Small electronics factories pot LED drivers, sensors and power supplies in two-part resin. By hand, the ratio drifts and mixed resin cures in the cup. They need a floor-standing automatic potting machine that meters resin and hardener, mixes them and pours them into housings laid out on a table. About 360 machines will be built a year.

The buyer runs the machine for two shifts a day and pays for its repairs. Resin that cures during a break must not put it out of action, and a fitter with hand tools must be able to renew what wears. The room is indoors, but uncured resin drips. The site gives 220 V single-phase through a C13 lead, and air at 0.5 to 0.7 MPa through an 8 mm tube. Resins run from 1 to 10 Pa s.

An emergency stop must halt motion and flow and hold up anything raised. Releasing it must start nothing.

Building one machine should cost no more than €6,000. The maker has a general machinery works with machining, sheet metal, welding, painting and electrical assembly. Outside firms supply castings, mouldings, profiles, forgings and circuit boards.

| Need | Target or limit |
|---|---|
| Pouring field | 500 × 400 mm, over 100 mm of height |
| Travel speed | 300 mm/s level, 100 mm/s upright |
| Parts on the table | 15 kg |
| Nozzle position | within 0.5 mm |
| Ratio by volume | 1:1 to 10:1, within 5% |
| Resin flow | 8 mL/s at 1 Pa s; 0.8 mL/s at 10 Pa s |
| Usable stock | 4 L of each liquid |
| Table height | 700 to 850 mm |
| Space, doors shut, through all travel | 1300 wide, 1200 deep, 1500 mm high |
| Empty mass | 250 kg |
| Mains power | 800 W |

## Design

**What governs the design**

Three cases set the sizes: thick resin in long hoses, a head hanging in front of its beam, and air pressure under a wide tank lid. I allow 5 kg on the vertical slide, head included, and at most 5 bar in the tanks, where their relief valves open.

**Layout**

1. **The bridge travels and the table stays still.** A moving table 600 mm deep sweeps 600 + 400 = 1000 mm. With 230 mm tank lids behind it, that makes 1230 mm, over the depth limit. A shorter one would fit, but any moving table shakes freshly filled parts.

2. **Pressure tanks stand on the deck, and the pumps below.** Gravity tanks would feed too weakly, even at the height limit. At 8 mL/s and 1 Pa s, 1.5 m of 9 mm suction hose loses 128 × 1 × 1.5 × 8×10⁻⁶ / (π × 0.009⁴) = 0.75 bar, while 1.3 m of resin gives about 0.14 bar.

3. **The bridge's guides stay under the table, away from drips.** A 12 mm cross plate joins two saddles beneath the table and carries the posts outside it. The nozzle hangs 182 mm ahead of the posts, so the plate is cranked and the saddles sit 108 mm ahead of them. Saddles directly under the posts would run off the rear of the 550 mm rails.

**Keeping the nozzle in place**

4. **The beam has closed cells.** The Z unit and head twist it by about 60 N × 0.13 m + 50 N × 0.21 m = 18 N m.
   - Three cells behind the floor give a torsion constant of 4 × (96 × 17.5)² / 48 = 235,000 mm⁴.
   - Twist at mid-span is 18,300 × 706 / (4 × 26,000 × 235,000) = 0.0005 rad. That is 0.2 mm at the nozzle, 348 mm below the beam's axis at its lowest.
   - The open trough alone has about 12,000 mm⁴ and would lean some 3.6 mm.

5. **Extruded 6063 troughs serve all axes.** Screw ports and walls come with the profile. Besides holes and slots, only a 2 mm deep rail seat is milled, and its shoulder aligns the rail. This serves the cost aim: at 360 machines a year a die pays, while milling each bed from solid does not. Y has one size 20 rail a side, X two size 15 and Z two size 12.

6. **Belts drive the level axes and a screw the upright one.** Steppers without encoders also serve the cost aim.

| Axis | Needed | Available |
|---|---|---|
| Y | 27 kg × 2 m/s² + about 30 N drag = 84 N | 170 N rated; peak 3 N m / 11.5 mm = 260 N |
| X | 11 kg × 2 m/s² + about 20 N = 42 N | 115 N rated, 170 N peak |
| Z | 5 kg, about 50 N | 400 N rated, 650 N peak |

   A belt pulley moves 72 mm a turn, so 300 mm/s needs 250 rpm. The 10 mm screw lead needs 600 rpm for 100 mm/s. A ball screw can run back under load, so the Z motor has a power-off brake. The X belt runs 61 mm ahead of the beam's rear face, beyond a 24 mm motor shaft. Each pulley therefore has its own shaft in two 608 bearings, and the motor gives torque only.

7. **The table is 8 mm aluminium held at its front and rear.** The cross plate passes beneath, so nothing can prop the middle. Across the 556 mm span, 150 N in a line across the middle bends it 0.26 mm.

**Metering, mixing and shutting off**

8. **Gear pumps set the ratio by speed.** Timed flow from pressure alone would drift with viscosity. Both pumps take 3 mL a turn. At 1:1, 8 mL/s needs 8 × 60 / 3 = 160 rpm of their 200; a 1.2 mL hardener pump would give only 4 mL/s. At 10:1 and 8 mL/s the hardener pump still turns at 16 rpm. At 11 bar each pump needs 3×10⁻⁶ × 1.1×10⁶ / 2π = 0.53 N m; its motor is rated for 3 N m.

9. **The delivery hoses are PA12, 8 × 6 mm.** At 8 mL/s and 1 Pa s, 2.7 m loses 6.8 bar. The bypass opens at 11 bar across the pump, so with 5 bar from the tank the hose sees at most 16 bar, against its 19. PA12 weakens with heat, so its rating in a warm room has to be confirmed, or the bypass set lower. Pressure sensors let the controller slow both pumps together, so that each outlet stays under 11 bar.

10. **A driven element mixes in a throw-away tube.** A static mixer works only by pressure drop, and about 4 bar remains for valve and mixer together. The liquids first meet in the tube. The shaft seal lies flush in the spigot's face, so mixed resin leaves with the tube.

11. **Springs shut the needle valves.** Glue at 16 bar pushes a needle open with 1.6 × (12.3 − 4.9 mm²) = 12 N; the spring holds with 35 N. Air at 5 bar gives about 71 N against the open spring's 43 N. The acetal seats are renewable.

**Holding 5 bar under a lid that opens by hand**

12. **The tanks are welded steel with 5 mm walls and loose liners.** From dip-tube end to brim the smaller liner holds π/4 × 195² × 167 = 5.0 L. The lid lifts with 0.5 × π/4 × 220² = 19 kN, or 4.8 kN on each of four M10 swing bolts. It seats metal to metal, and the groove squeezes a 5 mm O-ring by 1 mm, so sealing doesn't depend on hard tightening. At 12 mm, with 8 mm left over the groove, stress there is estimated at 145 MPa at 5 bar, and a 7.5 bar water test would bring it to about 218 MPa, close to the steel's 235 MPa yield. The lid is therefore 15 mm thick, which cuts the stress to 145 × (8 / 11)² = 77 MPa, or 115 MPa in the test.

**Stopping and moving the machine**

13. **The stop button opens a safety relay.** The 48 V supply and the feed of brake and air valve drop out: motors stop, the brake closes and the needles shut. Only the reset button closes the relay again; homing and start must follow.

14. **The cabinet is a welded frame of 35 × 1.5 mm tube.** Four 100 kg castors move it and four M16 feet level it. A partition keeps glue and air away from the electrics.

**Making**

- Frame tubes are sawn and skins laser-cut, then welded, except for the screwed rear panel. Six deck pads are faced in one set-up afterwards, because welding moves them; they are masked for powder coating.
- Doors and console are laser-cut and folded. The doors' return edges stop 3 mm short of the corners, which leaves room for the bends.
- Troughs, beam and covers are sawn from extrusions.
- Carriages, mounts, posts and valve pieces are milled, mostly from 6061 plate; the valve body is stainless. The cross plate is routed from both sides. Sheet brackets and the table are laser-cut.
- Shafts, idlers, pistons and needles are turned; shaft journals and needle stems are ground.
- Tank shells are rolled and seam-welded, and their rims faced after welding. Lids are laser-cut, then milled and tapped.
- Guides, ball screw, motors, pumps, fittings, mixer tubes and electrics are bought. The interface board is etched.

**Assembly and service**

1. Weld and coat the cabinet; fit castors, feet and earth.
2. Fit the wired backplate, pump sets and air units.
3. Dowel the Y troughs to the pads; add saddles, aprons and drive.
4. Fit the bridge, then the bench-built Z unit and the head.
5. Lay the table; add chains, console and tanks.
6. Run cables through the chains, and hoses in free arches with slack for all travel.
7. Hang the doors and close the rear.

One nut releases the mixer tube with its element. Four M4 × 70 screws release the air cylinder and free the needles; the seats lie behind the stem seals. The pumps face the doors, and each set leaves through them once its hoses, cables and four foot screws are undone.

**Check against the brief**

One change named below is not yet in the model: it lacks the guards with their doors and switches.

| Target | Verdict |
|---|---|
| Field | Met: 500 × 400 × 100 mm, nozzle 8 to 108 mm above the table |
| Speed | Met by calculation |
| 15 kg on the table | Met with the load along the middle, 0.26 mm sag; one heavy part at a free side edge sags more, to be tested |
| Nozzle within 0.5 mm | To be tested; beam twist takes 0.2 mm, and the give of guides, belts and cross plate has to be added |
| Ratio within 5% | Range met; accuracy to be tested. At 0.08 mL/s of hardener a leak of 0.004 mL/s takes the whole 5%; if the pump leaks more, high ratios need a smaller hardener pump, which can't give 8 mL/s at 1:1 |
| Resin flow | To be tested; wider hoses are needed if valve and mixer take more than the 4 bar left. The pumps' speed suffices down to 1:1, but the mixer then passes 8 + 8 = 16 mL/s. The ratio has to be tested at 10:1 and 0.8 mL/s too, where the hardener pump turns at only 0.08 × 60 / 3 = 1.6 rpm |
| 4 L stock | Met if the tank is run down to its dip tube: 5.0 L from the brim in the smaller one. The low-level switch trips with about 0.9 L of that left |
| Table height | Met, 774 mm |
| Space | Width and depth met without guards, about 1165 × 1042 mm. The rigid pieces are 1324 mm high; the free hoses arch higher with the bridge at the rear. How high has to be worked out and tested; past 1500 mm they need a guide |
| 250 kg | To be weighed; estimated at 182 kg, while the pieces as drawn add up to 208 kg, before guards |
| 800 W | Met by calculation at the rated loads: 9 A at 48 V and 100 W at 24 V make 532 W, or 665 W from the mains at an assumed 80% efficiency. Both supplies at their full 700 W would draw 875 W, so peaks are to be tested, and driver currents cut if they pass 800 W |
| Emergency stop | To be tested, once brake torque and stopping times are worked out |
| €6,000 | Open until parts and labour are priced; served by extrusions, belts and open-loop steppers |
| Two shifts, repairs | Not shown: the life of guides, belts, seals, pumps and hoses has to be worked out, and their renewal with hand tools tried |
| Resin cured in a break | To be tested: it leaves with the tube, but shaft tip and outlets must come clean |
| Mains lead, air | Met: C14 inlet, 8 mm union |

Weak spots, of which only the first leaves the brief untouched; the others stay open:

- The table's rear 174 mm is out of reach, and so are strips of 26, 121 and 79 mm at its front, left and right.
- The cross plate's arms may twist when the bridge accelerates; this needs measuring, and a thicker plate if it spoils the 0.5 mm.
- Screws enter the X and Z guide blocks by only 3.5 and 3 mm; their hold has to be calculated.
- Lost steps go unseen until the next homing; whether homing between trays is enough, or encoders are needed, has to be settled.
- The work area is open and the bridge can push with 260 N, enough to hurt a trapped hand. Before release it must get fixed guards, with doors at the front and at the tanks whose switches open the safety relay; the bridge's stopping time, the fit within 1300 × 1200 × 1500 mm, the mass and the price have to be worked out.

design.py (build123d, millimetres) builds the pieces and their assembly, and ends with product, the parts list, where each made piece names the folder of its shop programs. Its other words: bodies: what moves as one, the first standing still; joins: how the copies of a body hold; joints: a tree, each at 0 in the pose drawn; stops: copies that meet at the end of a range; loops: pins that close a linkage; couples: gears, screws, belts and cables; springs: their two ends; cables: drawn only; order: each copy with the way it comes from, and how far; show: about six seconds of the product at work; along: threaded on before the wire is fixed; carries: the load of its use; yearly: how many are made in a year; spec: the ratings, loads, sizes and flows of such a product; drives: what moves each axis; tools: tool points with their payload; unit: two parts of one bought reducer or screw. Part 1 of 5:

FILE: design.py
"""Two-part potting machine: a travelling bridge over a fixed table, with a dynamic mixing head
two pressure tanks and two metering pumps, on a two-door cabinet."""

import math
from contextlib import contextmanager
from functools import partial

from build123d import *


def grid(first, second):
    return [(a, b) for a in first for b in second]


def both(half, middle=0):
    return (middle - half, middle + half)


def polar(radius, angle):
    return (radius * math.cos(math.radians(angle)), radius * math.sin(math.radians(angle)))


# ---------------------------------------------------------------- sizes: cabinet
CAB_W, CAB_H, CAB_Z = 1100, 600, 80
CAB_D = 960
DECK_Z = CAB_Z + CAB_H
SKIN_T, DECK_T, THIN_T, BEND_R = 1.5, 2, 1.2, 1.5
RIM_SIDE, RIM_FRONT, DECK_SEAM = 40, 27, 1  # the deck lies in a rim
TUBE, TUBE_WALL, TUBE_R = 35, 1.5, 3  # welded frame
LEG_L = CAB_H - SKIN_T - DECK_T
LEG_X = CAB_W / 2 - SKIN_T - TUBE / 2
LEG_YS = (SKIN_T + TUBE / 2, CAB_D - SKIN_T - TUBE / 2)
LONG_RAIL_L, CROSS_RAIL_L = (size - 2 * (SKIN_T + TUBE) for size in (CAB_W, CAB_D))
FLOOR_Z = CAB_Z + SKIN_T
RAIL_ZS = (FLOOR_Z + TUBE / 2, DECK_Z - DECK_T - TUBE / 2)
DECK_RAIL_XS, FLOOR_RAIL_X = (-250, 175), 260
SEAM_RAIL_X = CAB_W / 2 - RIM_SIDE + 8  # carries both the rim and the deck
UPRIGHT_Y = 600
OPENING_W, OPENING_ZS = 1020, (118.5, 640)
DOOR_W, DOOR_H, DOOR_D, DOOR_GAP = 507, 517, 20, 2
HINGE_X, HINGE_Y, HINGE_COLLAR = 496, 10, 4
DOOR_Z = FLOOR_Z + TUBE + HINGE_COLLAR
DOOR_SWING, STAY_X, STAY_PIN, STAY_W, STAY_T = 100, 336, (246, 28), 15, 2
INTERLOCK_AT, DOOR_EARTH_AT = (13.5, 300), (-455, 11)
PULL_X, PULL_Z, PULL_W, PULL_H, PULL_CUT = 81.5, 373, 45, 110, (37, 97)
LOCK_X, LOCK_FLATS, MULLION_W, MULLION_T, MAGNETS = 32, 16, 30, 4, grid(both(9), [440])
PAD_W, PAD_D, PAD_T = 150, 210, 8
CASTOR_AT, FOOT_AT = (98, 72), (56, 178)  # from the cabinet's corner
CASTOR_HOLES, WHEEL_D, CASTOR_TRAIL = grid(both(26), both(26)), 50, 22
REAR_SCREW_XS = (-450, -150, 150, 450)
FAN_AT, INLET_AT, AIR_INLET_AT = (-300, 520), (-90, 200), (200, 470)  # x, z on the rear panel
FAN_HOLES = grid(both(52.5), both(52.5))  # 120 mm fan
DECK_HOLES = {"console": (-400, 520, 32), "chain": (-207, 490, 40), "table": (86, 480, 25), "A": (54, 892, 50), "B": (349, 892, 50)}  # x, y, d
PARTITION_HOLE = (520, 605, 50)  # y, z, d
EARTH_AT, PANEL_EARTH_AT = (-90, CAB_D - 100), (-160, 200)  # on the floor and on the rear panel
START_AT = (-453, 85)

# ---------------------------------------------------------------- sizes: console
CONSOLE_X, CONSOLE_Y = -400, 218
CONSOLE_W, CONSOLE_D, CONSOLE_H, CONSOLE_KNEE, CONSOLE_LEAN = 300, 404, 254, 81, 25
CONSOLE_BROW = (CONSOLE_H - CONSOLE_KNEE) * math.tan(math.radians(CONSOLE_LEAN))
CONSOLE_FOOT, CONSOLE_BOLT_X, CONSOLE_BOLT_YS = 74, 88, (50, 350)
CONSOLE_SCREW_X, CONSOLE_SCREW_ZS = 138, (40, 215)
SCREEN_W, SCREEN_H, SCREEN_CUT = 200, 146, (192, 138)
SCREEN_CLAMPS = grid(both(60), both(60))
BUTTON_XS, BUTTON_Z, STOP_AT = (-100, -50, 0, 50, 100), 40, (-121, 0)
LIGHT_AT, LIGHT_D, LIGHT_BASE, LENS_H, RING_H = (-112, 374), 45, 96, 51, 11

# ---------------------------------------------------------------- sizes: the axis trough, used four times
# In a trough's frame x runs along it, y across it, and z from its back to its open side.
TROUGH_W, TROUGH_H, TROUGH_FLOOR, TROUGH_WALL, TROUGH_MOUTH = 100, 50, 6, 4, 83
SHOULDER_H = 2  # the floor is extruded this much thicker, and the rails' seat is milled into it
RAW_FLOOR = TROUGH_FLOOR + SHOULDER_H
PORT_Y, PORT_ZS, PORT_D = 45, (13, 45), 4.2
PORTS = grid(both(PORT_Y), PORT_ZS)
COVER_W, COVER_T, COVER_Z, COVER_SCREW_Y, COVER_BAND = 78, 4, 64, 20, 22
CARRIAGE_W, WING_W, WING_ZS, WING_SCREW_Y = 81, 102, (52, 62), 45.5
YOKE_ZS, FACE_Z = (70, 78), 86  # the yoke reaches round the cover; FACE_Z is the front of the plate on it
# Guides: rail width, height, screw, pitch, counterbore depth; block width, length, underside, top, holes along, across; depth of the block's threads
GUIDE_20 = dict(rail=(20, 15.5, 5, 60, 8.5), block=(42, 69, 6, 28, 32, 32), thread=7)  # EGH20CA
GUIDE_15 = dict(rail=(15, 10, 3, 40, 4.5), block=(32, 42, 4, 16, 20, 25), thread=4)  # MGN15C
GUIDE_12 = dict(rail=(12, 8, 3, 25, 4.5), block=(27, 34.7, 3, 13, 15, 20), thread=3.5)  # MGN12C
Y_SCREW_SEAT, Z_SCREW_SEAT = 19, 27  # metal under the heads of the blocks' screws, whose tips stay clear of the threads' ends
TEETH, BELT_PITCH, PULLEY_D, BELT_T = 24, 3, 22.2, 1.3  # HTD 3M
BELT_BACK = PULLEY_D / 2 + BELT_T
FLANGE_D, IDLER_W, IDLER_REACH = 28, 23, 39  # from the pin's foot to the middle of the belt
CLAMP_L, CLAMP_W, CLAMP_HOLES = 42, 32, grid(both(4), both(13))
NEMA23 = dict(holes=grid(both(23.57), both(23.57)), pilot=38.1, shaft=8, hole=5)
NEMA34 = dict(holes=grid(both(34.8), both(34.8)), pilot=73, shaft=14, hole=5.5)
SWITCH_HOLE_X, SMALL_HOLE_YS, FLAG_REACH, FLAG_T = 10, both(3.5), 22, 1
# Each belt's pulley has its own shaft in two 608 bearings, and the motor gives it torque only
HOUSING_W, HOUSING_L, HOUSING_CAVITY, HOUSING_BORE, NOSE_D, NOSE_L = 60, 45, 27, 19, 30, 44
DRIVE_BORE, DRIVE_SEAT, DRIVE_B = 8, 22, 7
END_FLOAT = 0.4  # of drive shafts and idlers, so that no pair of bearings is clamped through its balls
DRIVE_SHAFT_ZS, DRIVE_WAIST, DRIVE_HUB_Z, HUB_SCREW_IN = (-19, 75), 11, -35, 4.5

# ---------------------------------------------------------------- sizes: table and Y axis
TABLE_X, TABLE_Y, TABLE_W, TABLE_D, TABLE_T = 199, 302, 700, 600, 8
APRON_W, APRON_H, APRON_T = 696, 85, 15
APRON_STEP, TABLE_SCREW_XS = 63, (-240, -80, 80, 240)
SKIRT_H, SKIRT_T, SKIRT_SCREW_ZS = 63, 2, (14, 52)
Y_L, Y_SPREAD, Y_RANGE = 556, 254, (-155, 245)  # the whole stroke lies over the table
Y_FRONT, Y_REAR = both(Y_L / 2, TABLE_Y)
Y_RAIL_L, Y_BLOCK_XS, Y_SEAT = 550, both(35), (-10, 12)  # the rail lies against one shoulder of its seat
BED_PAD_YS, BED_BOLT_XS, BED_DOWEL = (-232, 0, 232), both(31), (14, 31)
BED_PAD, BED_PAD_T, BED_Z = (50, 90), 9, DECK_Z + 1  # the pads stand through the deck
FACING = 1  # faced off the pads and the tanks' rims after welding
BED_RAIL_Z = BED_Z - BED_PAD_T - TUBE / 2
Y_BOLTS = grid(BED_PAD_YS, BED_BOLT_XS)
Y_DOWELS = [(y + BED_DOWEL[0], BED_DOWEL[1]) for y in BED_PAD_YS[::2]]
DOWEL_D, DOWEL_L, DOWEL_SLOT, SMALL_DOWEL_D, SMALL_DOWEL_L = 6, 20, 9, 3, 10
SMALL_DOWEL_SLOT, SMALL_DOWEL_DEPTH = 4.5, SMALL_DOWEL_L / 2 + 1.5
SADDLE_Y, SADDLE_L, SADDLE_W, SADDLE_H = 257, 132, 48, 32
SADDLE_BOLT_XS, SADDLE_DOWEL_X = (0, 58), 35
Y_BELT_W, Y_BELT_Z, Y_MOTOR_Y, Y_IDLER_Y, Y_CLAMP_Y = 20, 32, 549, 70, 264
Y_MOUNT_X, Y_MOUNT_T, Y_MOUNT_SCREWS = -56.5, 36, grid((7.5, 28.5), both(14))
IDLER_BLOCK_T, IDLER_BLOCK_H, IDLER_FOOT_T, IDLER_SLOT_YS = 20, 53, 10, both(27)
IDLER_BLOCK_X = -IDLER_REACH - IDLER_BLOCK_T / 2
Y_FLAG_Y, Y_BUFFER_Z = 256, 53

# ---------------------------------------------------------------- sizes: bridge and X axis
POST_W, POST_D, POST_H, POST_Y = 30, 80, 423, 365
CROSS_D, CROSS_T, CROSS_Z = POST_D, 12, 747
CRANK, CRANK_XS = 80, (262, 320, 346)  # the cross plate's middle lies this far ahead of the posts
POST_Z = CROSS_Z + CROSS_T
POST_BOLT_YS, COVER_SCREW_IN = both(26), 7
X_L, BEAM_Z, X_RANGE = 706, 1130, (-200, 300)
BEAM_BACK = POST_Y - POST_D / 2 + COVER_Z
BOX_D, BOX_WEB, IDLER_WINDOW = POST_D - COVER_Z, 8, (19, 14)  # closed cells behind the beam's floor take the head's twist
HEAD_X = 170
X_RAIL_L, X_RAIL_X, X_RAIL_YS, X_BLOCK_XS, X_CARRIAGE_L = 630, 25, both(24), both(22), 86
X_MOTOR_X, X_IDLER_X, X_BUFFERS, X_SWITCH_X, X_BELT_W = -322, 336, grid(both(35), [27.5]), -251, 15
X_BELT_Z = TROUGH_FLOOR + IDLER_REACH
X_BUFFER_POSTS = (60, 20)  # left, right
X_CHANNEL, X_NOTCH_Y, SHIM_T = 15.4, 25.5, 3
ADAPTER_W, ADAPTER_YS, ADAPTER_HOLES = 150, (-45, 25), grid(both(68), (-33, 14))
Z_FIX_HOLES = grid(both(36.5), (-35, 15))
CHAIN_W, CHAIN_H, CHAIN_PITCH, CHAIN_SCREWS = 38, 20, 30, (16, 30)
X_CHAIN = dict(lower=498, upper=212, height=138, facets=3)  # straight runs, outside height, sides of the bend
Y_CHAIN = dict(lower=240, upper=150, height=104, facets=4)
X_CHAIN_AT, Y_CHAIN_AT = (397, 366), (-207, 172)  # x, y of the bend's centre
CLIP_ZS = (66, 270)  # cable clips behind the left post

# ---------------------------------------------------------------- sizes: Z axis
Z_L, Z_FOOT, Z_END_T, Z_RANGE = 291, 1015, 12, (-50, 50)
Z_RAIL_L, Z_RAIL_X, Z_RAIL_YS, Z_BLOCK_XS = 178, 98, both(26.5), both(18.5)
Z_SLIDE_X, Z_SLIDE_L, Z_FORK_X, Z_YOKE_XS = 98, 72, -4, (-28, 47)
SCREW_Z, SCREW_D, SCREW_LEAD, NUT_D = 34.5, 12, 10, 24
NUT_HOLES = grid(both(11.3), both(11.3, SCREW_Z))
THRUST_X, THRUST_L, THRUST_D, THRUST_B = 148, 16, 19, 6
THRUST_PROUD = 0.3  # the bearings stand out of their block, so the retainer clamps their outer rings
SLEEVE_Z, SLEEVE_D = 9.5, 4.5
RETAINER_T, RETAINER_HOLES = 3, grid(both(7), both(13, SCREW_Z))
Z_MOUNT_X, Z_MOUNT_T, Z_BUFFER_Y, Z_SWITCH_X = 198, 8, 25, 139
Z_BUFFER_SUNK = 4
Z_FLAG_X = Z_SWITCH_X - Z_RANGE[1] - FLAG_REACH - Z_SLIDE_X + 2
CHAIN_ARM_W, CHAIN_ARM_T, CHAIN_ARM_HOLES = 46, 4, grid((-10, 4), (26,))

# ---------------------------------------------------------------- sizes: head; its origin lies where the nozzle's axis meets the valve's
VALVE_Z, NOZZLE_REACH = 977, 34
HEAD_PLATE_W, HEAD_PLATE_ZS = 72, (26, 188)
HEAD_PLATE_HOLES = grid(both(20), (123, 168))
BRACKET_W, BRACKET_ZS, BRACKET_HOLES = 40, (-22, 83), grid(both(14.5), (46, 71))
BLOCK_XS, BLOCK_D, BLOCK_ZS, BLOCK_SCREW_ZS = (-19, 26), 44, (-27, 21), (-16, 14)
SPIGOT_D, SPIGOT_PITCH, SPIGOT_L = 22.2, 1.814, 14  # 7/8-14 for a bell-inlet mixer
MIXER_MOUNT_ZS, MIXER_MOUNT_SCREW_XS = (90, 100), both(14)
MIXER_DOWEL_XS, BRACKET_DOWELS, BLOCK_DOWELS = both(25), grid([0], (40, 76)), grid([13], BLOCK_SCREW_ZS)  # line the motor up with the shaft
SHAFT_D, SHAFT_ZS, TIP_Z = 4, (-51, 73), -145
PACKING_D, PACKING_L, PACKING_Z, BACKING_L = 9, 8, 4.5, 4.5  # an O-ring and the PTFE ring behind it
VALVE_H, VALVE_XS, NEEDLE_YS, SEAT_X, INLET_X = 32, (26, 65), both(9), 32, 44
VALVE_SCREWS, TIE_SCREWS = grid((0,), both(11)), grid(both(17), both(11.5))
VALVE_DOWELS, SEAT_D, SEAT_ZS, SEAT_BORE = [(9, 11.5), (-9, -11.5)], 6, (-3, 0.5), 2.5
CYLINDER_XS, CAP_T, AIR_PORT_XS = (65, 123), 6, (88.5, 117.5)
WEEP_D, WEEP_X, WEEP_Y, WEEP_Z = 2, 69, 12, -4.5
BORE_D, BORE_X, PISTON_XS, STROKE = 14, 85, (95, 107), 3
SPRING = dict(wire=1.2, outer=12.2, active_coils=5.5, free_length=28, fitted_length=CYLINDER_XS[1] - PISTON_XS[1])  # 35 N shut, 43 N open
G18, G14, G12, G34 = (9.73, 0.907), (13.16, 1.337), (20.96, 1.814), (26.44, 1.814)  # pipe threads: diameter, pitch

# ---------------------------------------------------------------- sizes: tanks and pumps
TANK_Y, TANK_D, TANK_WALL = 805, 212, 5
TANKS = {"A": dict(x=-93, shell=186, turn=-32), "B": dict(x=202, shell=206, turn=49)}
TANK_BASE_T, RIM_BORE, RIM_D, RIM_T, LID_D, LID_T = 8, 200, 228, 9, 230, 15
LID_RING, GROOVE_DS, GROOVE_DEPTH = (205, 5), (207, 220.2), 4  # the O-ring is stretched into the lid's groove; the lid seats on the rim and squeezes it by a fifth
LID_SPIGOT, SPOT_D, SPOT_DEPTH = 2, 21, 1.5
TANK_FEET = grid(both(102), both(71))
BOLT_R, EAR_R, BOLT_ANGLES, LUG_T, LUG_GAP, LUG_DROP = 122, 142, (0, 90, 180, 270), 5, 13, 77
LID_PORTS = {"outlet": (0, 0), "air": polar(88, 32), "relief": polar(70, -51), "vent": polar(80, 13)}
TAG_T, TAG_H, TAG_ARC, TAG_DROP = 0.5, 27, 27, 97
DIP_D, DIP_WALL, DIP_THREAD, DIP_TOP, DIP_GAP = 13.5, 2.3, 14, 4, 13  # 1/4 inch pipe; its top below the lid's, its end above the base
BUSH_H, LINER_D, LINER_LIP, LINER_DROP, FLOAT_GAP = 6, 196, 10, 6, 23
FILL_AT, LEVEL_AT = polar(72, 151), polar(68, 210)
LEVEL_THREAD = LID_T + LID_SPIGOT + 2  # the level switch's neck reaches through the lid
PUMP_XS, PUMP_Y, PUMP_Z = {"A": 110, "B": 374}, 300, 130  # the pumps face the doors
PUMP_BRACKET_T, PUMP_PILOT, PUMP_HUB_Z = 5, 30, 13.5
LANTERN_W, LANTERN_L, LANTERN_FLOOR = 86, 62, 7
EXTENSION_L, TEE_L, TEE_BRANCH, TRAY_X, TRAY = 25, 40, (24, 20), -18, (215, 100, 25)
DELIVERY_D, SUCTION_D = 8, 12
PUMP_HOLES, PUMP_FEET = grid(both(19), both(19)), grid(both(56), (-35, -95))
PUMP_L = 54
AIR_SET_AT, SOLENOID_AT = (200, 450), (640, 470)  # y, z on the partition

# ---------------------------------------------------------------- sizes: backplate, x to the right and y up from its middle
PLATE_X, PLATE_Z, PLATE_W, PLATE_H, PLATE_T = -270, 372, 454, 490, 5
PLATE_SCREW_X, PLATE_SCREW_YS = 210, (-220, 10, 220)
DRIVER_Y, DRIVER_XS = 155, {"y": -168, "x": -120, "z": -72, "mixer": -24, "A": 24, "B": 72}
BOARD_AT, BOARD_W, BOARD_H, BOARD_T, BOARD_HOLES, STANDOFF_L = (150, 160), 90, 70, 1.6, grid(both(40), both(30)), 12
DIN_Y, DUCT_YS, DUCT_L, DUCT_SLOT = -12, (66, -90), 384, 12
DIN_XS = {"controller": -120, "safety": -36, "terminals": 36, "contactor": 120, "breaker": 168}
SUPPLIES = {48: (-79, -178, 225, 124), 24: (120, -178, 129, 97)}  # x, y, length, width
STRIP_SCREW_XS = (-150, 150)
DIN_L = 390


# ================================================================ features
ADD, CUT = Mode.ADD, Mode.SUBTRACT
WAYS = {"+x": (1, 0, 0), "-x": (-1, 0, 0), "+y": (0, 1, 0), "-y": (0, -1, 0), "+z": (0, 0, 1), "-z": (0, 0, -1)}
PITCH = {3: 0.5, 4: 0.7, 5: 0.8, 6: 1, 8: 1.25, 10: 1.5, 16: 2}
CLEARANCE = {3: 3.4, 4: 4.5, 5: 5.5, 6: 6.6, 8: 9}
COUNTERBORE = {3: 6, 4: 7.5, 5: 9, 6: 11, 8: 14}
DRILL_POINT, SEAL_LEAD = 140, 30


def point(axis, level, a, b):
    """The point at level on that axis; a and b are the other two of x, y, z, in that order."""
    return {"x": (level, a, b), "y": (a, level, b), "z": (a, b, level)}[axis]


def across(axis, level):
    return {"x": Plane.YZ.offset(level), "y": Plane.XZ.offset(-level), "z": Plane.XY.offset(level)}[axis]


def spots(face, points):
    """Places on a face such as ("+z", 12), each with its z pointing out of the metal."""
    way, level = face
    return [Plane(point(way[1], level, *p), x_dir=(0, 1, 0) if way[1] == "x" else (1, 0, 0), z_dir=WAYS[way]).location for p in points]


def block(xs, ys, zs, mode=ADD):
    with Locations((sum(xs) / 2, sum(ys) / 2, sum(zs) / 2)):
        Box(*(abs(span[1] - span[0]) for span in (xs, ys, zs)), mode=mode)


def rod(d, span, points=((0, 0),), axis="z", mode=ADD):
    with Locations(*spots(("+" + axis, sum(span) / 2), points)):
        Cylinder(d / 2, abs(span[1] - span[0]), mode=mode)


def raise_sketch(sketch, span, axis="z", mode=ADD):
    extrude(across(axis, span[0]) * sketch, amount=span[1] - span[0], dir=WAYS["+" + axis], mode=mode)


def outline(corners):
    """A sketch through corners (a, b) or (a, b, radius)."""
    with BuildSketch(mode=Mode.PRIVATE) as shape:
        Polygon(*[c[:2] for c in corners], align=None)
        for radius in {c[2] for c in corners if len(c) > 2 and c[2]}:
            chosen = [c[:2] for c in corners if c[2:] == (radius,)]
            fillet([v for v in shape.vertices() if any(math.dist((v.X, v.Y), c) < 1e-4 for c in chosen)], radius)
    return shape.sketch


def prism(corners, span, axis="z", mode=ADD):
    raise_sketch(outline(corners), span, axis, mode)


def oblong(first, second, r=0):
    return [(first[0], second[0], r), (first[1], second[0], r), (first[1], second[1], r), (first[0], second[1], r)]


def mirrored(half):
    return half + [(-c[0], *c[1:]) for c in reversed(half)]


def hexagon(flats, span, at=(0, 0), axis="z", mode=ADD):
    corners = [polar(flats / math.sqrt(3), 60 * k) for k in range(6)]
    prism([(at[0] + a, at[1] + b) for a, b in corners], span, axis, mode)


def slots(length, width, points, span, axis="z", turn=0):
    with BuildSketch(mode=Mode.PRIVATE) as shape:
        with Locations(*points):
            SlotOverall(length, width, rotation=turn)
    raise_sketch(shape.sketch, span, axis, CUT)


def turned(profile, mode=ADD):
    """A closed profile of (diameter, z), revolved about z."""
    revolve(Plane.XZ * outline([(c[0] / 2, *c[1:]) for c in profile]), Axis.Z, mode=mode)


def folded(line, t, span, axis, r=BEND_R):
    """Sheet t thick with inner bend radius r; one face follows the line, and the metal lies to its right."""
    corners = [Vector(*p) for p in line]
    ways = [(b - a).normalized() for a, b in zip(corners, corners[1:])]
    near, far = [], []
    for p, before, after in zip(corners, [ways[0], *ways], [*ways, ways[-1]]):
        middle = (before + after) / (1 + before.dot(after))
        turn = before.cross(after).Z
        radii = (0, 0) if abs(turn) < 1e-9 else (r + t, r) if turn < 0 else (r, r + t)
        near.append((p.X, p.Y, radii[0]))
        far.append((p.X + t * middle.Y, p.Y - t * middle.X, radii[1]))
    prism(far + near[::-1], span, axis)


def hole(face, points, d, depth, end="through", thread=None, head=None, sink=0, reamed=False, lean=0):
    """Holes into a face. end: "through", "point", "flat", or "cone" for a seal's lead-in; thread: (diameter, pitch, length);
    head: a counterbore's (diameter, depth); sink: a 90 degree countersink's or lead-in's diameter; lean: degrees off square."""
    start, last = (1 if lean else 0), depth + 0.01 * (end == "through")
    steps = [head] if head else []
    if thread:
        steps.append((thread[0], last if thread[2] >= depth else thread[2]))
    if not thread or thread[2] < depth:
        steps.append((d, last))
    profile, top = [(0, start)], start
    if sink:
        profile.append((sink / 2, 0))
        top = -(sink - steps[0][0]) / 2
    for size, deep in steps:
        profile += [(size / 2, top), (size / 2, -deep)]
        top = -deep
    if end == "cone":
        profile[-1] = (d / 2 - depth * math.tan(math.radians(SEAL_LEAD)), top)
    profile.append((0, top - (d / 2 / math.tan(math.radians(DRILL_POINT / 2)) if end == "point" else 0)))
    cutter = Solid.revolve(Face(Wire.make_polygon([(r, 0, z) for r, z in profile])), 360, Axis.Z)
    with Locations(*[at * Rot(0, lean, 0) for at in spots(face, points)]):
        add(cutter, mode=CUT)


def clear(face, points, m, depth, sunk=0):
    """Clearance holes for screws of size m, counterbored sunk deep."""
    hole(face, points, CLEARANCE[m], depth, head=(COUNTERBORE[m], sunk) if sunk else None)


def tapped(face, points, m, length, through=False):
    """Tapped holes: m is a coarse metric size, or (diameter, pitch)."""
    d, pitch = m if isinstance(m, tuple) else (m, PITCH[m])
    depth = length if through else length + 3 * pitch
    hole(face, points, round(d - pitch + 0.01, 1), depth, "through" if through else "point", (d, pitch, length))


def lead_in(face, points, mouth, bore):
    """Shallow enough for a seal to pass unharmed."""
    hole(face, points, mouth, (mouth - bore) / 2 / math.tan(math.radians(SEAL_LEAD)) + 0.1, "cone")


def dowel_holes(face, points, through=0):
    """H7, for the head's small dowels."""
    hole(face, points, SMALL_DOWEL_D, through or SMALL_DOWEL_DEPTH, "through" if through else "point", sink=SMALL_DOWEL_D + 0.6, reamed=True)


def dowel_seat(face, pair, through=0):
    """Slips over two pressed dowels: a hole on the first locates the piece, and a slot on the second only squares it."""
    (way, level), pitch = face, Vector(*pair[1]) - Vector(*pair[0])
    span = sorted((level, level - sum(WAYS[way]) * SMALL_DOWEL_DEPTH))
    dowel_holes(face, pair[:1], through)
    slots(SMALL_DOWEL_SLOT, SMALL_DOWEL_D + 0.02, pair[1:], span, way[1], math.degrees(math.atan2(pitch.Y, pitch.X)))


# ================================================================ the list of pieces
PIECES, MAKERS = {}, {}
ALU, PROFILE, ALU_SHEET = "aluminium 6061-T6", "aluminium 6063-T6", "aluminium 5052-H32"
STEEL, SHEET, STAINLESS = "mild steel S235", "steel DC01", "stainless steel 303"
CREAM, TANK_GREY, ANODISED, BLACK = "#cdc5b8 paint", "#414b4b paint", "anodised aluminium", "black plastic"


def made(name, material, finish, **more):
    def enter(maker):
        PIECES[name] = {"folder": maker.__name__[5:], "material": material, "finish": finish, **more}
        MAKERS[name] = maker
        return maker
    return enter


def buy(name, maker, sold_as, material=None, finish=None, grams=None, threads=None, **more):
    facts = {"bought": sold_as, "material": material, "finish": finish, "grams": grams, "threads": threads, **more}
    PIECES[name], MAKERS[name] = {key: value for key, value in facts.items() if value}, maker
    return name


def bought(name, *facts, **more):
    def enter(maker):
        buy(name, maker, *facts, **more)
        return maker
    return enter


def threads(face, points, m, length, male=False):
    """Threads that run from a face inward."""
    d, pitch = m if isinstance(m, tuple) else (m, PITCH[m])
    return [{"male": male, "d": d, "pitch": pitch, "from": list(at.position), "to": list((at * Pos(0, 0, -length)).position)} for at in spots(face, points)]


def stud(m, length, top=0):
    return threads(("+z", top), [(0, 0)], m, length, male=True)


# ================================================================ standard parts
CAP_HEAD = {3: 5.5, 4: 7, 5: 8.5, 6: 10, 8: 13}
KEY = {3: 2.5, 4: 3, 5: 4, 6: 5, 8: 6}


def make_cap_screw(m, length):
    with BuildPart() as piece:
        head = CAP_HEAD[m]
        turned([(0, -length), (0.8 * m, -length), (m, 0.1 * m - length), (m, 0), (head, 0), (head, 0.9 * m), (0.9 * head, m), (0, m)])
        hexagon(KEY[m], (0.45 * m, m), mode=CUT)
    return piece.part


def make_button_screw(m, length):
    with BuildPart() as piece:
        turned([(0, -length), (m, -length), (m, 0), (1.9 * m, 0), (1.9 * m, 0.08 * m), (1.72 * m, 0.22 * m), (0.8 * m, 0.55 * m), (0, 0.55 * m)])
        hexagon(0.6 * m, (0.2 * m, m), mode=CUT)
    return piece.part


def make_countersunk_screw(m, length):
    with BuildPart() as piece:
        turned([(0, -length), (m, -length), (m, -0.62 * m), (2.24 * m, 0), (0, 0)])
        hexagon(0.6 * m, (-0.44 * m, 0), mode=CUT)
    return piece.part


def make_set_screw(m, length):
    with BuildPart() as piece:
        turned([(0, -length), (0.77 * m, -length), (m, 0.12 * m - length), (m, 0), (0, 0)])
        hexagon(m / 2, (-0.39 * length, 0), mode=CUT)
    return piece.part


def make_tapping_screw(m, length):
    with BuildPart() as piece:
        turned([(0, -length), (0.2 * m, -length), (m, 0.8 * m - length), (m, 0), (1.9 * m, 0), (1.9 * m, 0.48 * m), (1.25 * m, 0.83 * m), (0, 0.83 * m)])
        block(both(0.5 * m), both(0.5), (0.4 * m, m), CUT)
        block(both(0.5), both(0.5 * m), (0.4 * m, m), CUT)
    return piece.part


SCREWS = {"Cap": ("ISO4762", make_cap_screw), "Button": ("ISO7380", make_button_screw), "Countersunk": ("ISO10642", make_countersunk_screw),
          "Bright cap": ("ISO4762", make_cap_screw), "Set": ("ISO4026", make_set_screw), "Tapping": ("TAPPING", make_tapping_screw)}


def screw(kind, m, length):
    standard, maker = SCREWS[kind]
    size = f"{m}x{length}" if kind == "Tapping" else f"M{m}x{length}"
    return buy(f"{kind} screw {size}", partial(maker, m, length), f"{standard} {size}", finish="blackened steel" if kind in ("Cap", "Set", "Button") else None)


def make_ring(bore, outside, height):
    with BuildPart() as piece:
        turned(oblong((bore, outside), (0, height)))
    return piece.part


def make_nut(m, flats, height):
    with BuildPart() as piece:
        hexagon(flats, (0, height))
        rod(m, (0, height), mode=CUT)
    return piece.part


def make_o_ring(bore, cord):
    with BuildPart() as piece:
        Torus((bore + cord) / 2, cord / 2)
    return piece.part


def make_clinch_nut(m, shank, d, height):
    with BuildPart() as piece:
        turned([(m, -0.9), (shank, -0.9), (shank, 0), (d, 0), (d, height), (m, height)])
    return piece.part


buy("Clinch nut M6", partial(make_clinch_nut, 6, 8.7, 11, 4), "CLINCH M6")
buy("Clinch nut M4", partial(make_clinch_nut, 4, 5.4, 7.9, 2), "CLINCH M4")


def make_dowel(d, length):
    with BuildPart() as piece:
        turned([(0, 0), (0.8 * d, 0), (d, 0.1 * d), (d, length - 0.1 * d), (0.8 * d, length), (0, length)])
    return piece.part


for name, d, length in (("Dowel", DOWEL_D, DOWEL_L), ("Small dowel", SMALL_DOWEL_D, SMALL_DOWEL_L)):
    buy(name, partial(make_dowel, d, length), f"ISO2338 {d}x{length}")


def make_grommet(d, t):
    with BuildPart() as piece:
        turned([(d - 4, -t - 2), (d + 2, -t - 2), (d + 2, -t), (d, -t), (d, 0), (d + 6, 0), (d + 4, 2), (d - 4, 2)])
    return piece.part


def grommet(d, t):
    return buy(f"Grommet {d}x{t}", partial(make_grommet, d, t), f"open grommet for a {d} mm hole in {t} mm sheet", "rubber NBR", "black rubber")


def make_buffer(d, height, m, length):
    with BuildPart() as piece:
        turned([(0, -length), (m, -length), (m, 0), (d, 0), (d, height, 1), (0, height)])
    return piece.part


def make_buffer_post(length):
    with BuildPart() as piece:
        hexagon(8, (0, length))
        rod(4, (-6, 0))
        rod(4, (length - 8, length), mode=CUT)
    return piece.part


def buffer_post(length):
    return buy(f"Buffer post {length}", partial(make_buffer_post, length), f"hexagon spacer M4x{length}, male and female", "steel", "zinc steel",
               threads=stud(4, 6) + threads(("+z", length), [(0, 0)], 4, 8))


buy("Buffer", partial(make_buffer, 10, 15, 4, 5), "rubber buffer 10x15, 70 Shore A, on a steel plate with stud M4", "rubber NBR", "black rubber", 3, stud(4, 5))
buy("Large buffer", partial(make_buffer, 20, 10, 6, 8), "rubber buffer 20x10, 70 Shore A, on a steel plate with stud M6", "rubber NBR", "black rubber", 8, stud(6, 8))
buy("Washer M6", partial(make_ring, 6.4, 12, 1.6), "ISO7089 M6")
buy("Washer M10", partial(make_ring, 10.5, 20, 2), "ISO7089 M10")
buy("Foot nut", partial(make_nut, 16, 24, 8), "ISO4035 M16")
buy("Weld nut M16", partial(make_nut, 16, 24, 13), "weld nut DIN 929 M16", STEEL, CREAM, threads=threads(("+z", 13), [(0, 0)], 16, 13))
buy("Lock nut M5", partial(make_nut, 5, 8, 2.5), "ISO4035 M5")
buy("Thread seal", partial(make_ring, 5.05, 10, 1), "bonded thread sealing washer M5", "steel", "zinc steel")
buy("Standoff", partial(make_ring, 3, 4.2, STANDOFF_L), f"STANDOFF M3x{STANDOFF_L}")
buy("Idler bearing inner", partial(make_ring, 8, 10.6, 5), "BEARING 688")
buy("Idler bearing outer", partial(make_ring, 11, 16, 5), "BEARING 688")
buy("Drive bearing inner", partial(make_ring, DRIVE_BORE, 12.5, DRIVE_B), "BEARING 608")
buy("Drive bearing outer", partial(make_ring, 12.9, DRIVE_SEAT, DRIVE_B), "BEARING 608")
buy("Tail bearing inner", partial(make_ring, 6, 8.2, 5), "BEARING 686")
buy("Tail bearing outer", partial(make_ring, 8.6, 13, 5), "BEARING 686")
buy("O-ring 4", partial(make_o_ring, 4, 1.5), "ORING 4x1.5", "rubber FKM")
buy("Stem O-ring", partial(make_o_ring, 4, 3), "ORING 4x3", "rubber FKM")
buy("O-ring 11", partial(make_o_ring, 11, 1.5), "ORING 11x1.5", "rubber NBR")
buy("O-ring 14", partial(make_o_ring, 14, 1.5), "ORING 14x1.5", "rubber NBR")
buy("Lid O-ring", partial(make_o_ring, GROOVE_DS[0], LID_RING[1]), "ORING {}x{}".format(*LID_RING), "rubber NBR")


# ================================================================ cabinet
def square_tube(length):
    """Frame tube along x, about its middle."""
    prism(oblong(both(TUBE / 2), both(TUBE / 2), TUBE_R), both(length / 2), "x")
    inner = both(TUBE / 2 - TUBE_WALL)
    prism(oblong(inner, inner, TUBE_R - TUBE_WALL), both(length / 2), "x", CUT)
    hole(("+z", TUBE / 2), [(60, 0)], 4, TUBE_WALL)  # vent for welding


@made("Leg", STEEL, CREAM)
def make_leg():
    with BuildPart() as piece:
        square_tube(LEG_L)
    return piece.part


UPRIGHT_LS = {"Upright": LEG_L, "Short upright": BED_RAIL_Z - TUBE / 2 - FLOOR_Z}


def upright(length):
    square_tube(length)
    hole(("-y", -TUBE / 2), [(PLATE_Z + y - FLOOR_Z - length / 2, 0) for y in PLATE_SCREW_YS], 3.3, TUBE_WALL)


@made("Upright", STEEL, CREAM)
def make_upright():
    with BuildPart() as piece:
        upright(UPRIGHT_LS["Upright"])
    return piece.part


@made("Short upright", STEEL, CREAM)
def make_short_upright():
    """Stands under the left bed rail."""
    with BuildPart() as piece:
        upright(UPRIGHT_LS["Short upright"])
    return piece.part


@made("Front rail", STEEL, CREAM)
def make_front_rail():
    with BuildPart() as piece:
        square_tube(LONG_RAIL_L)
        hole(("+z", TUBE / 2), grid(both(HINGE_X), [HINGE_Y - LEG_YS[0]]) + grid(both(STAY_PIN[0]), [STAY_PIN[1] - LEG_YS[0]]), 9, TUBE_WALL)
    return piece.part


@made("Rear rail", STEEL, CREAM)
def make_rear_rail():
    with BuildPart() as piece:
        square_tube(LONG_RAIL_L)
        hole(("+y", TUBE / 2), grid(REAR_SCREW_XS, [0]), 3.3, TUBE_WALL)
    return piece.part


@made("Cross rail", STEEL, CREAM)
def make_cross_rail():
    with BuildPart() as piece:
        square_tube(CROSS_RAIL_L)
    return piece.part


HINGE_BUSH = [(7.9, -6), (8.9, -5.5), (8.9, 0), (13, 0), (13, HINGE_COLLAR)]


@made("Hinge bush", STEEL, CREAM)
def make_hinge_bush():
    with BuildPart() as piece:
        turned([(0, -6), *HINGE_BUSH, (0, HINGE_COLLAR)])
        tapped(("-z", -6), [(0, 0)], 5, HINGE_COLLAR + 6, through=True)
    return piece.part


@made("Mullion", STEEL, CREAM)
def make_mullion():
    with BuildPart() as piece:
        block(both(MULLION_W / 2), (0, MULLION_T), (0, LEG_L - 2 * TUBE))
        tapped(("-y", 0), MAGNETS, 4, MULLION_T, through=True)
    return piece.part


CORNERS = [Pos(-CAB_W / 2, 0), Pos(CAB_W / 2, 0) * Rot(0, 180, 0), Pos(-CAB_W / 2, CAB_D) * Rot(180, 0, 0), Pos(CAB_W / 2, CAB_D) * Rot(0, 0, 180)]


def at_corners(spot):
    return [tuple((corner * Pos(*spot)).position)[:2] for corner in CORNERS]


FLOOR_NUTS = [(x - dx, PUMP_Y - dy) for x in PUMP_XS.values() for dx, dy in PUMP_FEET]
IDLER_BOLTS = [(TABLE_X + IDLER_BLOCK_X, Y_IDLER_Y + y) for y in IDLER_SLOT_YS]
DECK_NUTS = IDLER_BOLTS + [(tank["x"] + x, TANK_Y + y) for tank in TANKS.values() for x, y in TANK_FEET]
Y_CHAIN_FEET = [(Y_CHAIN_AT[0], Y_CHAIN_AT[1] + Y_CHAIN["lower"] + y) for y in CHAIN_SCREWS]
CONSOLE_BOLTS = grid(both(CONSOLE_BOLT_X, CONSOLE_X), [CONSOLE_Y + y for y in CONSOLE_BOLT_YS])


@made("Floor", SHEET, CREAM)
def make_floor():
    with BuildPart() as piece:
        block(both(CAB_W / 2), (SKIN_T, CAB_D), (0, SKIN_T))
        with Locations(*CORNERS):  # the frame stands on the corner pads, not on the sheet
            Box(2 * PAD_W + 1, 2 * PAD_D + 1, 4 * SKIN_T, mode=CUT)
        hole(("+z", SKIN_T), FLOOR_NUTS, 8.7, SKIN_T)
        hole(("+z", SKIN_T), [EARTH_AT], 6, SKIN_T)
    return piece.part


BED_PADS = grid(both(Y_SPREAD, TABLE_X), [TABLE_Y + y for y in BED_PAD_YS])


def deck_outline(inset):
    return oblong(both(CAB_W / 2 - RIM_SIDE - inset), both(CAB_D / 2 - RIM_FRONT - inset, CAB_D / 2))


@made("Deck rim", STEEL, CREAM)
def make_deck_rim():
    with BuildPart() as piece:
        block(both(CAB_W / 2), (SKIN_T, CAB_D), (0, DECK_T))
        prism(deck_outline(0), (0, DECK_T), mode=CUT)
    return piece.part


@made("Deck", STEEL, CREAM)
def make_deck():
    with BuildPart() as piece:
        top = ("+z", DECK_T)
        prism(deck_outline(DECK_SEAM), (0, DECK_T))
        for x, y in BED_PADS:
            prism(oblong(both(BED_PAD[1] / 2 + 1, x), both(BED_PAD[0] / 2 + 1, y), 5), (0, DECK_T), mode=CUT)
        for x, y, d in DECK_HOLES.values():
            hole(top, [(x, y)], d, DECK_T)
        hole(top, [START_AT], 22.3, DECK_T)  # 22 mm panel button
        hole(top, DECK_NUTS, 8.7, DECK_T)
        hole(top, Y_CHAIN_FEET, 5.4, DECK_T)
        clear(top, CONSOLE_BOLTS, 6, DECK_T)
    return piece.part


@made("Deck pad", STEEL, CREAM)
def make_deck_pad():
    """All six are faced, tapped and reamed in one set-up on the welded cabinet."""
    with BuildPart() as piece:
        top = ("+z", BED_PAD_T)
        prism(oblong(*(both(size / 2) for size in BED_PAD), 4), (0, BED_PAD_T))
        tapped(top, grid([0], BED_BOLT_XS), 6, BED_PAD_T, through=True)
        hole(top, [BED_DOWEL], DOWEL_D, BED_PAD_T, sink=DOWEL_D + 0.8, reamed=True)
    return piece.part


@made("Corner pad", STEEL, CREAM)
def make_corner_pad():
    with BuildPart() as piece:
        top = ("+z", PAD_T / 2)
        prism(oblong((SKIN_T, PAD_W), (SKIN_T, PAD_D), 3), both(PAD_T / 2))
        tapped(top, [(CASTOR_AT[0] + x, CASTOR_AT[1] + y) for x, y in CASTOR_HOLES], 6, PAD_T, through=True)
        hole(top, [FOOT_AT], 19, PAD_T)
    return piece.part


@made("Front panel", SHEET, CREAM)
def make_front_panel():
    with BuildPart() as piece:
        block(both(CAB_W / 2), (0, SKIN_T), (0, CAB_H))
        prism(oblong(both(OPENING_W / 2), [z - CAB_Z for z in OPENING_ZS], 1), (0, SKIN_T), "y", CUT)
    return piece.part


@made("Side panel", SHEET, CREAM)
def make_side_panel():
    with BuildPart() as piece:
        block(both(SKIN_T / 2), (SKIN_T, CAB_D), (0, LEG_L))
    return piece.part


AIR_SET_HOLES, SOLENOID_HOLES = grid(both(16), [48]), grid(both(10), [0])


@made("Partition", SHEET, CREAM)
def make_partition():
    """Keeps glue and air, on its right, from the electrics."""
    with BuildPart() as piece:
        right = ("+x", THIN_T / 2)
        block(both(THIN_T / 2), both(CROSS_RAIL_L / 2, CAB_D / 2), (0, LEG_L))
        y, z, d = PARTITION_HOLE
        hole(right, [(y, z - FLOOR_Z)], d, THIN_T)
        for (y, z), pattern in ((AIR_SET_AT, AIR_SET_HOLES), (SOLENOID_AT, SOLENOID_HOLES)):
            hole(right, [(y + a, z + b - FLOOR_Z) for a, b in pattern], 3.2, THIN_T)
    return piece.part


@made("Rear panel", SHEET, CREAM)
def make_rear_panel():
    with BuildPart() as piece:
        back, span = ("+y", SKIN_T), (0, SKIN_T)
        fan, inlet, air, earth = ((x, z - CAB_Z) for x, z in (FAN_AT, INLET_AT, AIR_INLET_AT, PANEL_EARTH_AT))
        prism(oblong(both(CAB_W / 2 - SKIN_T - 1), (SKIN_T + 1, CAB_H - DECK_T - 1), 2), span, "y")
        hole(back, grid(REAR_SCREW_XS, [z - CAB_Z for z in RAIL_ZS]), 5, SKIN_T)
        clear(back, [(fan[0] + a, fan[1] + b) for a, b in FAN_HOLES], 4, SKIN_T)
        slots(84, 4, [(fan[0], fan[1] + 8 * k) for k in range(-5, 6)], span, "y")
        slots(84, 4, grid(both(50, fan[0]), [inlet[1] + 8 * k for k in range(-4, 5)]), span, "y")
        prism(oblong(both(14, inlet[0]), both(24, inlet[1])), span, "y", CUT)  # IEC C14 inlet module
        clear(back, grid(both(20, inlet[0]), [inlet[1]]), 3, SKIN_T)
        hole(back, [air], 16.3, SKIN_T)
        hole(back, [earth], 6, SKIN_T)
    return piece.part


def door(side):
    """A pan with four return edges; its origin lies on the cabinet's middle."""
    x0, x1 = sorted((side * DOOR_GAP / 2, side * (DOOR_GAP / 2 + DOOR_W)))
    edge = SKIN_T + BEND_R
    folded([(x1, DOOR_D), (x1, 0), (x0, 0), (x0, DOOR_D)], SKIN_T, (edge, DOOR_H - edge), "z")
    folded([(DOOR_D, 0), (0, 0), (0, DOOR_H), (DOOR_D, DOOR_H)], SKIN_T, (x0 + edge, x1 - edge), "x")
    block(both(PULL_CUT[0] / 2, side * PULL_X), (0, SKIN_T), both(PULL_CUT[1] / 2, PULL_Z - DOOR_Z), CUT)
    for face in (("-z", 0), ("+z", DOOR_H)):
        hole(face, [(side * HINGE_X, HINGE_Y)], 6.3, SKIN_T)
    hole(("-z", 0), [(side * STAY_X, HINGE_Y)], 5, SKIN_T)


@made("Left door", SHEET, CREAM)
def make_left_door():
    with BuildPart() as piece:
        door(-1)
        hole(("+x", -DOOR_GAP / 2), [INTERLOCK_AT], 5, SKIN_T)
        hole(("-z", 0), [DOOR_EARTH_AT], 6, SKIN_T)
    return piece.part


@made("Right door", SHEET, CREAM)
def make_right_door():
    with BuildPart() as piece:
        door(1)
        with BuildSketch(Plane.XZ):  # the double-D cut-out of a 19 mm cam lock
            with Locations((LOCK_X, PULL_Z - DOOR_Z)):
                Circle(19.4 / 2)
                Rectangle(LOCK_FLATS + 0.4, 20, mode=Mode.INTERSECT)
        extrude(amount=-SKIN_T, mode=CUT)
        y, z = INTERLOCK_AT  # traps the left door's stud, so that the key guards the mains side too
        prism(oblong((y - 3.5, DOOR_D + 5), both(6, z), 2), (0, DOOR_GAP / 2 + SKIN_T), "x", CUT)
    return piece.part


def stay_reach(swing):
    """From the stay's pivot on the door to its pin on the frame."""
    x, y = polar(HINGE_X - STAY_X, 180 + swing)
    return math.dist((HINGE_X + x, HINGE_Y + y), STAY_PIN)


@made("Door stay", "stainless steel 304", "stainless steel")
def make_door_stay():
    """Its slot ends the door's swing before the door can lever on the opening's edge"""
    with BuildPart() as piece:
        near, far = stay_reach(0) - 6, stay_reach(DOOR_SWING) + 3
        prism(oblong((-STAY_W / 2, far + 7), both(STAY_W / 2), 7), (0, STAY_T))
        hole(("+z", STAY_T), [(0, 0)], 5.3, STAY_T)
        slots(far - near, 6.4, [((near + far) / 2, 0)], (0, STAY_T))
    return piece.part


@bought("Hinge pin", "shoulder screw 6x4, M5", "steel", "zinc steel", threads=stud(5, 8))
def make_hinge_pin():
    with BuildPart() as piece:
        turned([(0, -8), (5, -8), (5, 0), (6, 0), (6, 4), (10, 4), (10, 8.5), (0, 8.5)])
        hexagon(3, (6, 8.5), mode=CUT)
    return piece.part


@bought("Door pull", "recessed snap-in pull 110x45, chromed ABS", "ABS", "chrome")
def make_door_pull():
    with BuildPart() as piece:
        w, h = PULL_CUT[0] / 2 - 0.1, PULL_CUT[1] / 2 - 0.1
        prism(oblong(both(PULL_W / 2), both(PULL_H / 2), 3), (0, 2))
        for y in both(PULL_H / 2 - 5):
            prism(oblong(both(PULL_W / 2), both(5, y), 3), (2, 4))
        block(both(w), both(h), (-16, 0))
        for side in (-1, 1):
            prism([(side * w, -SKIN_T), (side * (w + 0.6), -SKIN_T), (side * w, -6)], both(8), "y")
        prism(oblong(both(w - 1.5), both(h - 4), 3), (-14.5, 4), mode=CUT)
        block((1 - w, 9 - w), both(h - 3), (0, 2))  # finger lip
    return piece.part


@bought("Lock body", "cam lock 19 mm", "zinc", "chrome", threads=stud((19, 1), 18))
def make_lock_body():
    with BuildPart() as piece:
        turned([(13, -18), (19, -18), (19, 0), (22, 0), (22, 2), (19, 4), (13, 4)])
        for side in (-1, 1):
            block((side * LOCK_FLATS / 2, side * 10), both(10), (-18, 0), CUT)
    return piece.part


CAM_Y = DOOR_D + MULLION_T + 0.8


@bought("Lock plug", "cam lock 19 mm", "brass", "nickel", threads=threads(("-z", -CAM_Y - 1.8), [(0, 0)], 4, 9))
def make_lock_plug():
    with BuildPart() as piece:
        rod(12.9, (-CAM_Y, 4))
        block(both(2.9), both(2.9), (-CAM_Y - 1.8, -CAM_Y))
        block(both(1), both(4), (-6, 4), CUT)
        rod(4, (-CAM_Y - 1.8, 7.2 - CAM_Y), mode=CUT)
    return piece.part


@bought("Lock cam", "cam for a cam lock, 28 mm", "steel", "zinc steel")
def make_lock_cam():
    with BuildPart() as piece:
        prism(oblong((-28, 8), both(8), 5), (0, 2))
        block(both(2.95), both(2.95), (0, 2), CUT)
    return piece.part


@bought("Door magnet", "pot magnet 10 mm, stud M4", "steel", "zinc steel", threads=stud(4, 6))
def make_door_magnet():
    with BuildPart() as piece:
        turned([(0, -6), (4, -6), (4, 0), (10, 0), (10, DOOR_D - SKIN_T), (0, DOOR_D - SKIN_T)])
    return piece.part


CASTOR_H = FLOOR_Z - PAD_T


@bought("Castor fork", "swivel castor 50 mm, 100 kg", "steel", "zinc steel", 260)
def make_castor_fork():
    with BuildPart() as piece:
        axle = WHEEL_D / 2 - CASTOR_H
        prism(oblong(both(34), both(34), 6), (-3, 0))
        rod(50, (-16, -3))
        for xs in ((-19.5, -17), (17, 19.5)):
            prism([(-16, -13), (CASTOR_TRAIL - 8, axle - 8), (CASTOR_TRAIL + 9, axle - 8), (CASTOR_TRAIL + 9, axle + 6), (16, -13)], xs, "x")
        rod(8, both(21), [(CASTOR_TRAIL, axle)], "x")
        rod(6.6, (-3, 0), CASTOR_HOLES, mode=CUT)
    return piece.part


@bought("Castor wheel", "swivel castor 50 mm, 100 kg", "PA6", "#a8915a plastic", 90)
def make_castor_wheel():
    with BuildPart() as piece:
        turned([(8.1, -16.5), (WHEEL_D, -16.5, 4), (WHEEL_D, 16.5, 4), (8.1, 16.5)])
    return piece.part


@bought("Levelling foot", "levelling foot M16x100, pad 50", "steel", "zinc steel", 260, stud(16, 78, 100))
def make_levelling_foot():
    with BuildPart() as piece:
        turned([(0, 0), (50, 0), (50, 5), (22, 14), (16, 14), (16, 100), (0, 100)])
        hexagon(19, (14, 22))
    return piece.part


LOCK_WASHER_T, EARTH_LUG_T, BARREL_D = 0.7, 0.8, 4.6


@bought("Earth lug", "crimp ring lug M6 for 2.5 mm2", "copper", "tin")
def make_earth_lug():
    with BuildPart() as piece:
        rod(11, (0, EARTH_LUG_T))
        block((0, 12), both(2), (0, EARTH_LUG_T))
        rod(BARREL_D - 0.2, (9, 17), [(0, BARREL_D / 2)], "x")
        rod(3, (11, 17), [(0, BARREL_D / 2)], "x", CUT)
        rod(6.4, (0, EARTH_LUG_T), mode=CUT)
    return piece.part

@bought("Stay nut", "ISO7040 M5")
def make_stay_nut():
    with BuildPart() as piece:
        hexagon(8, (0, 4.7))
        turned([(0, 4.7), (7.5, 4.7), (6.4, 6.2), (0, 6.2)])  # the nylon insert's collar
        rod(5, (0, 6.2), mode=CUT)
    return piece.part


def make_clinch_stud(m, length):
    with BuildPart() as piece:
        turned([(0, 0), (m, 0), (m, length - 0.6), (m - 1.2, length), (0, length)])
    return piece.part


buy("Earth stud", partial(make_clinch_stud, 6, 15), "STUD M6x15")
buy("Door stud", partial(make_clinch_stud, 5, 12), "STUD M5x12")
buy("Serrated washer", partial(make_ring, 6.4, 11, LOCK_WASHER_T), "serrated lock washer DIN 6798 A 6.4", "spring steel", "zinc steel")
buy("Earth nut", partial(make_nut, 6, 10, 5.2), "ISO4032 M6")


def ring_nut(d, pitch):
    return buy(f"Ring nut M{d}", partial(make_nut, d, d + 4, 4), f"panel nut M{d}x{pitch}", "brass", "nickel", threads=threads(("+z", 4), [(0, 0)], (d, pitch), 4))


# ================================================================ console
HOOD_LINE = [(0, 0), (0, CONSOLE_KNEE), (CONSOLE_BROW, CONSOLE_H), (CONSOLE_D, CONSOLE_H)]
SLOPE = Pos(0, CONSOLE_BROW / 2, (CONSOLE_KNEE + CONSOLE_H) / 2) * Rot(90 - CONSOLE_LEAN, 0, 0)


@made("Console hood", SHEET, CREAM)
def make_console_hood():
    with BuildPart() as piece:
        folded(HOOD_LINE, SKIN_T, both(CONSOLE_W / 2), "x")
        with Locations(SLOPE):
            Box(*SCREEN_CUT, 6, mode=CUT)  # 7-inch panel cut-out
            with Locations(STOP_AT):
                Cylinder(22.3 / 2, 6, mode=CUT)  # 22 mm panel button
        hole(("-y", 0), grid(BUTTON_XS, [BUTTON_Z]), 16.2, SKIN_T)  # 16 mm panel buttons
        hole(("+z", CONSOLE_H), [LIGHT_AT], 22.3, SKIN_T)
    return piece.part


def console_side(side):
    x, back, edge = side * CONSOLE_W / 2, CONSOLE_D - SKIN_T, SKIN_T + BEND_R
    knee = CONSOLE_KNEE - SKIN_T * math.tan(math.radians(CONSOLE_LEAN / 2))
    brow = CONSOLE_BROW + SKIN_T * math.tan(math.radians(45 - CONSOLE_LEAN / 2))
    top = CONSOLE_H - SKIN_T
    prism([(SKIN_T, edge), (back - edge, edge), (back - edge, top), (brow, top, BEND_R), (SKIN_T, knee, BEND_R)], sorted((x, x - side * SKIN_T)), "x")
    folded([(x, 10), (x, 0), (x - side * CONSOLE_FOOT, 0)][::side], SKIN_T, (SKIN_T, back - edge), "y")
    folded([(x - side * 22, back), (x, back), (x, back - 10)][::side], SKIN_T, (edge, top), "z")
    hole(("-z", 0), grid([side * CONSOLE_BOLT_X], CONSOLE_BOLT_YS), 8.7, SKIN_T)
    hole(("+y", back), grid([side * CONSOLE_SCREW_X], CONSOLE_SCREW_ZS), 3.3, SKIN_T)


@made("Console left side", SHEET, CREAM)
def make_console_left_side():
    with BuildPart() as piece:
        console_side(-1)
    return piece.part


@made("Console right side", SHEET, CREAM)
def make_console_right_side():
    with BuildPart() as piece:
        console_side(1)
    return piece.part


@made("Console back", SHEET, CREAM)
def make_console_back():
    with BuildPart() as piece:
        prism(oblong(both(CONSOLE_W / 2 - 0.5), (0.5, CONSOLE_H - SKIN_T - 0.5), 2), (0, SKIN_T), "y")
        hole(("+y", SKIN_T), grid(both(CONSOLE_SCREW_X), CONSOLE_SCREW_ZS), 5, SKIN_T)
    return piece.part


SCREEN = "7-inch touch screen HMI 24 V 8 W"


@bought("Touch screen", SCREEN, "ABS", "#2b2b2b plastic", 520, threads(("-z", -28), SCREEN_CLAMPS, 4, 9))
def make_touch_screen():
    with BuildPart() as piece:
        prism(oblong(both(SCREEN_W / 2), both(SCREEN_H / 2), 4), (0, 6))
        chamfer(piece.edges().group_by(Axis.Z)[-1], 1.5)
        block(both(SCREEN_CUT[0] / 2 - 0.5), both(SCREEN_CUT[1] / 2 - 0.5), (-28, 0))
        block(both(77), both(44), (4, 6), CUT)
        block(both(16), (-48, -36), (-34, -28))  # D-sub socket
        rod(4, (-28, -19), SCREEN_CLAMPS, mode=CUT)
    return piece.part


@bought("Screen glass", SCREEN, "glass", "#554d4d plastic", 40)
def make_screen_glass():
    with BuildPart() as piece:
        block(both(77), both(44), (4, 5.2))
    return piece.part


@bought("Screen clamp", "panel mounting bracket", "steel", "zinc steel")
def make_screen_clamp():
    with BuildPart() as piece:
        prism([(-6, -28), (-6, -30), (15, -30), (15, -SKIN_T), (13, -SKIN_T), (13, -28)], both(7), "x")
        rod(4.5, (-30, -28), mode=CUT)
    return piece.part


def make_button(neck, head):
    """A panel button: its head's (diameter, z) above the panel, a threaded neck, and two terminals."""
    with BuildPart() as piece:
        turned([(0, -30), (neck - 2, -30), (neck - 2, -12), (neck, -12), (neck, 0), *head, (0, head[-1][1])])
        for y in both(1.5):
            block(both(1.5), both(0.3, y), (-36, -30))
    return piece.part


SMALL_HEAD = [(19, 0), (19, 5), (15, 5), (15, 8), (12, 9)]
buy("Red button", partial(make_button, 16, SMALL_HEAD), "push button 16 mm 24 V, red", "PC", "#a8302c plastic", 12, stud((16, 1), 12))
buy("Green button", partial(make_button, 16, SMALL_HEAD), "push button 16 mm 24 V, green", "PC", "#23634c plastic", 12, stud((16, 1), 12))
buy("Start button", partial(make_button, 22, [(29, 0), (29, 6), (25, 9), (19, 9), (19, 11)]), "metal push button 22 mm 24 V", "stainless steel", "chrome", 45, stud((22, 1), 12))
STOP = "emergency stop button 22 mm, two NC contacts"
buy("Stop button", partial(make_button, 22, [(32, 0), (32, 7), (28, 10)]), STOP, "zinc", "chrome", 55, stud((22, 1), 12))


@bought("Stop mushroom", STOP, "PC", "#b02226 plastic", 8)
def make_stop_mushroom():
    with BuildPart() as piece:
        turned([(0, 10), (18, 10), (18, 16), (27, 16), (27, 24, 4), (0, 26)])
    return piece.part


LIGHT = "LED stack light 45 mm 24 V 3 W, three tiers with buzzer"
CORE_D, CORE_TOP = 30, LIGHT_BASE + 3 * (RING_H + LENS_H) + 8


@bought("Light base", LIGHT, "ABS", "#b3ab9c plastic", 190, stud((22, 1), 12) + stud((CORE_D, 1.5), 8, CORE_TOP))
def make_light_base():
    """With the core that carries the lamps, the lenses and the cap."""
    with BuildPart() as piece:
        turned([(0, -12), (22, -12), (22, 0), (LIGHT_D, 0), (LIGHT_D, LIGHT_BASE), (CORE_D, LIGHT_BASE), (CORE_D, CORE_TOP), (0, CORE_TOP)])
        for x, z in grid(both(7), (70, 78, 86)):  # the buzzer's slots
            block(both(5, x), (-LIGHT_D / 2, -15), both(1.5, z), CUT)
    return piece.part
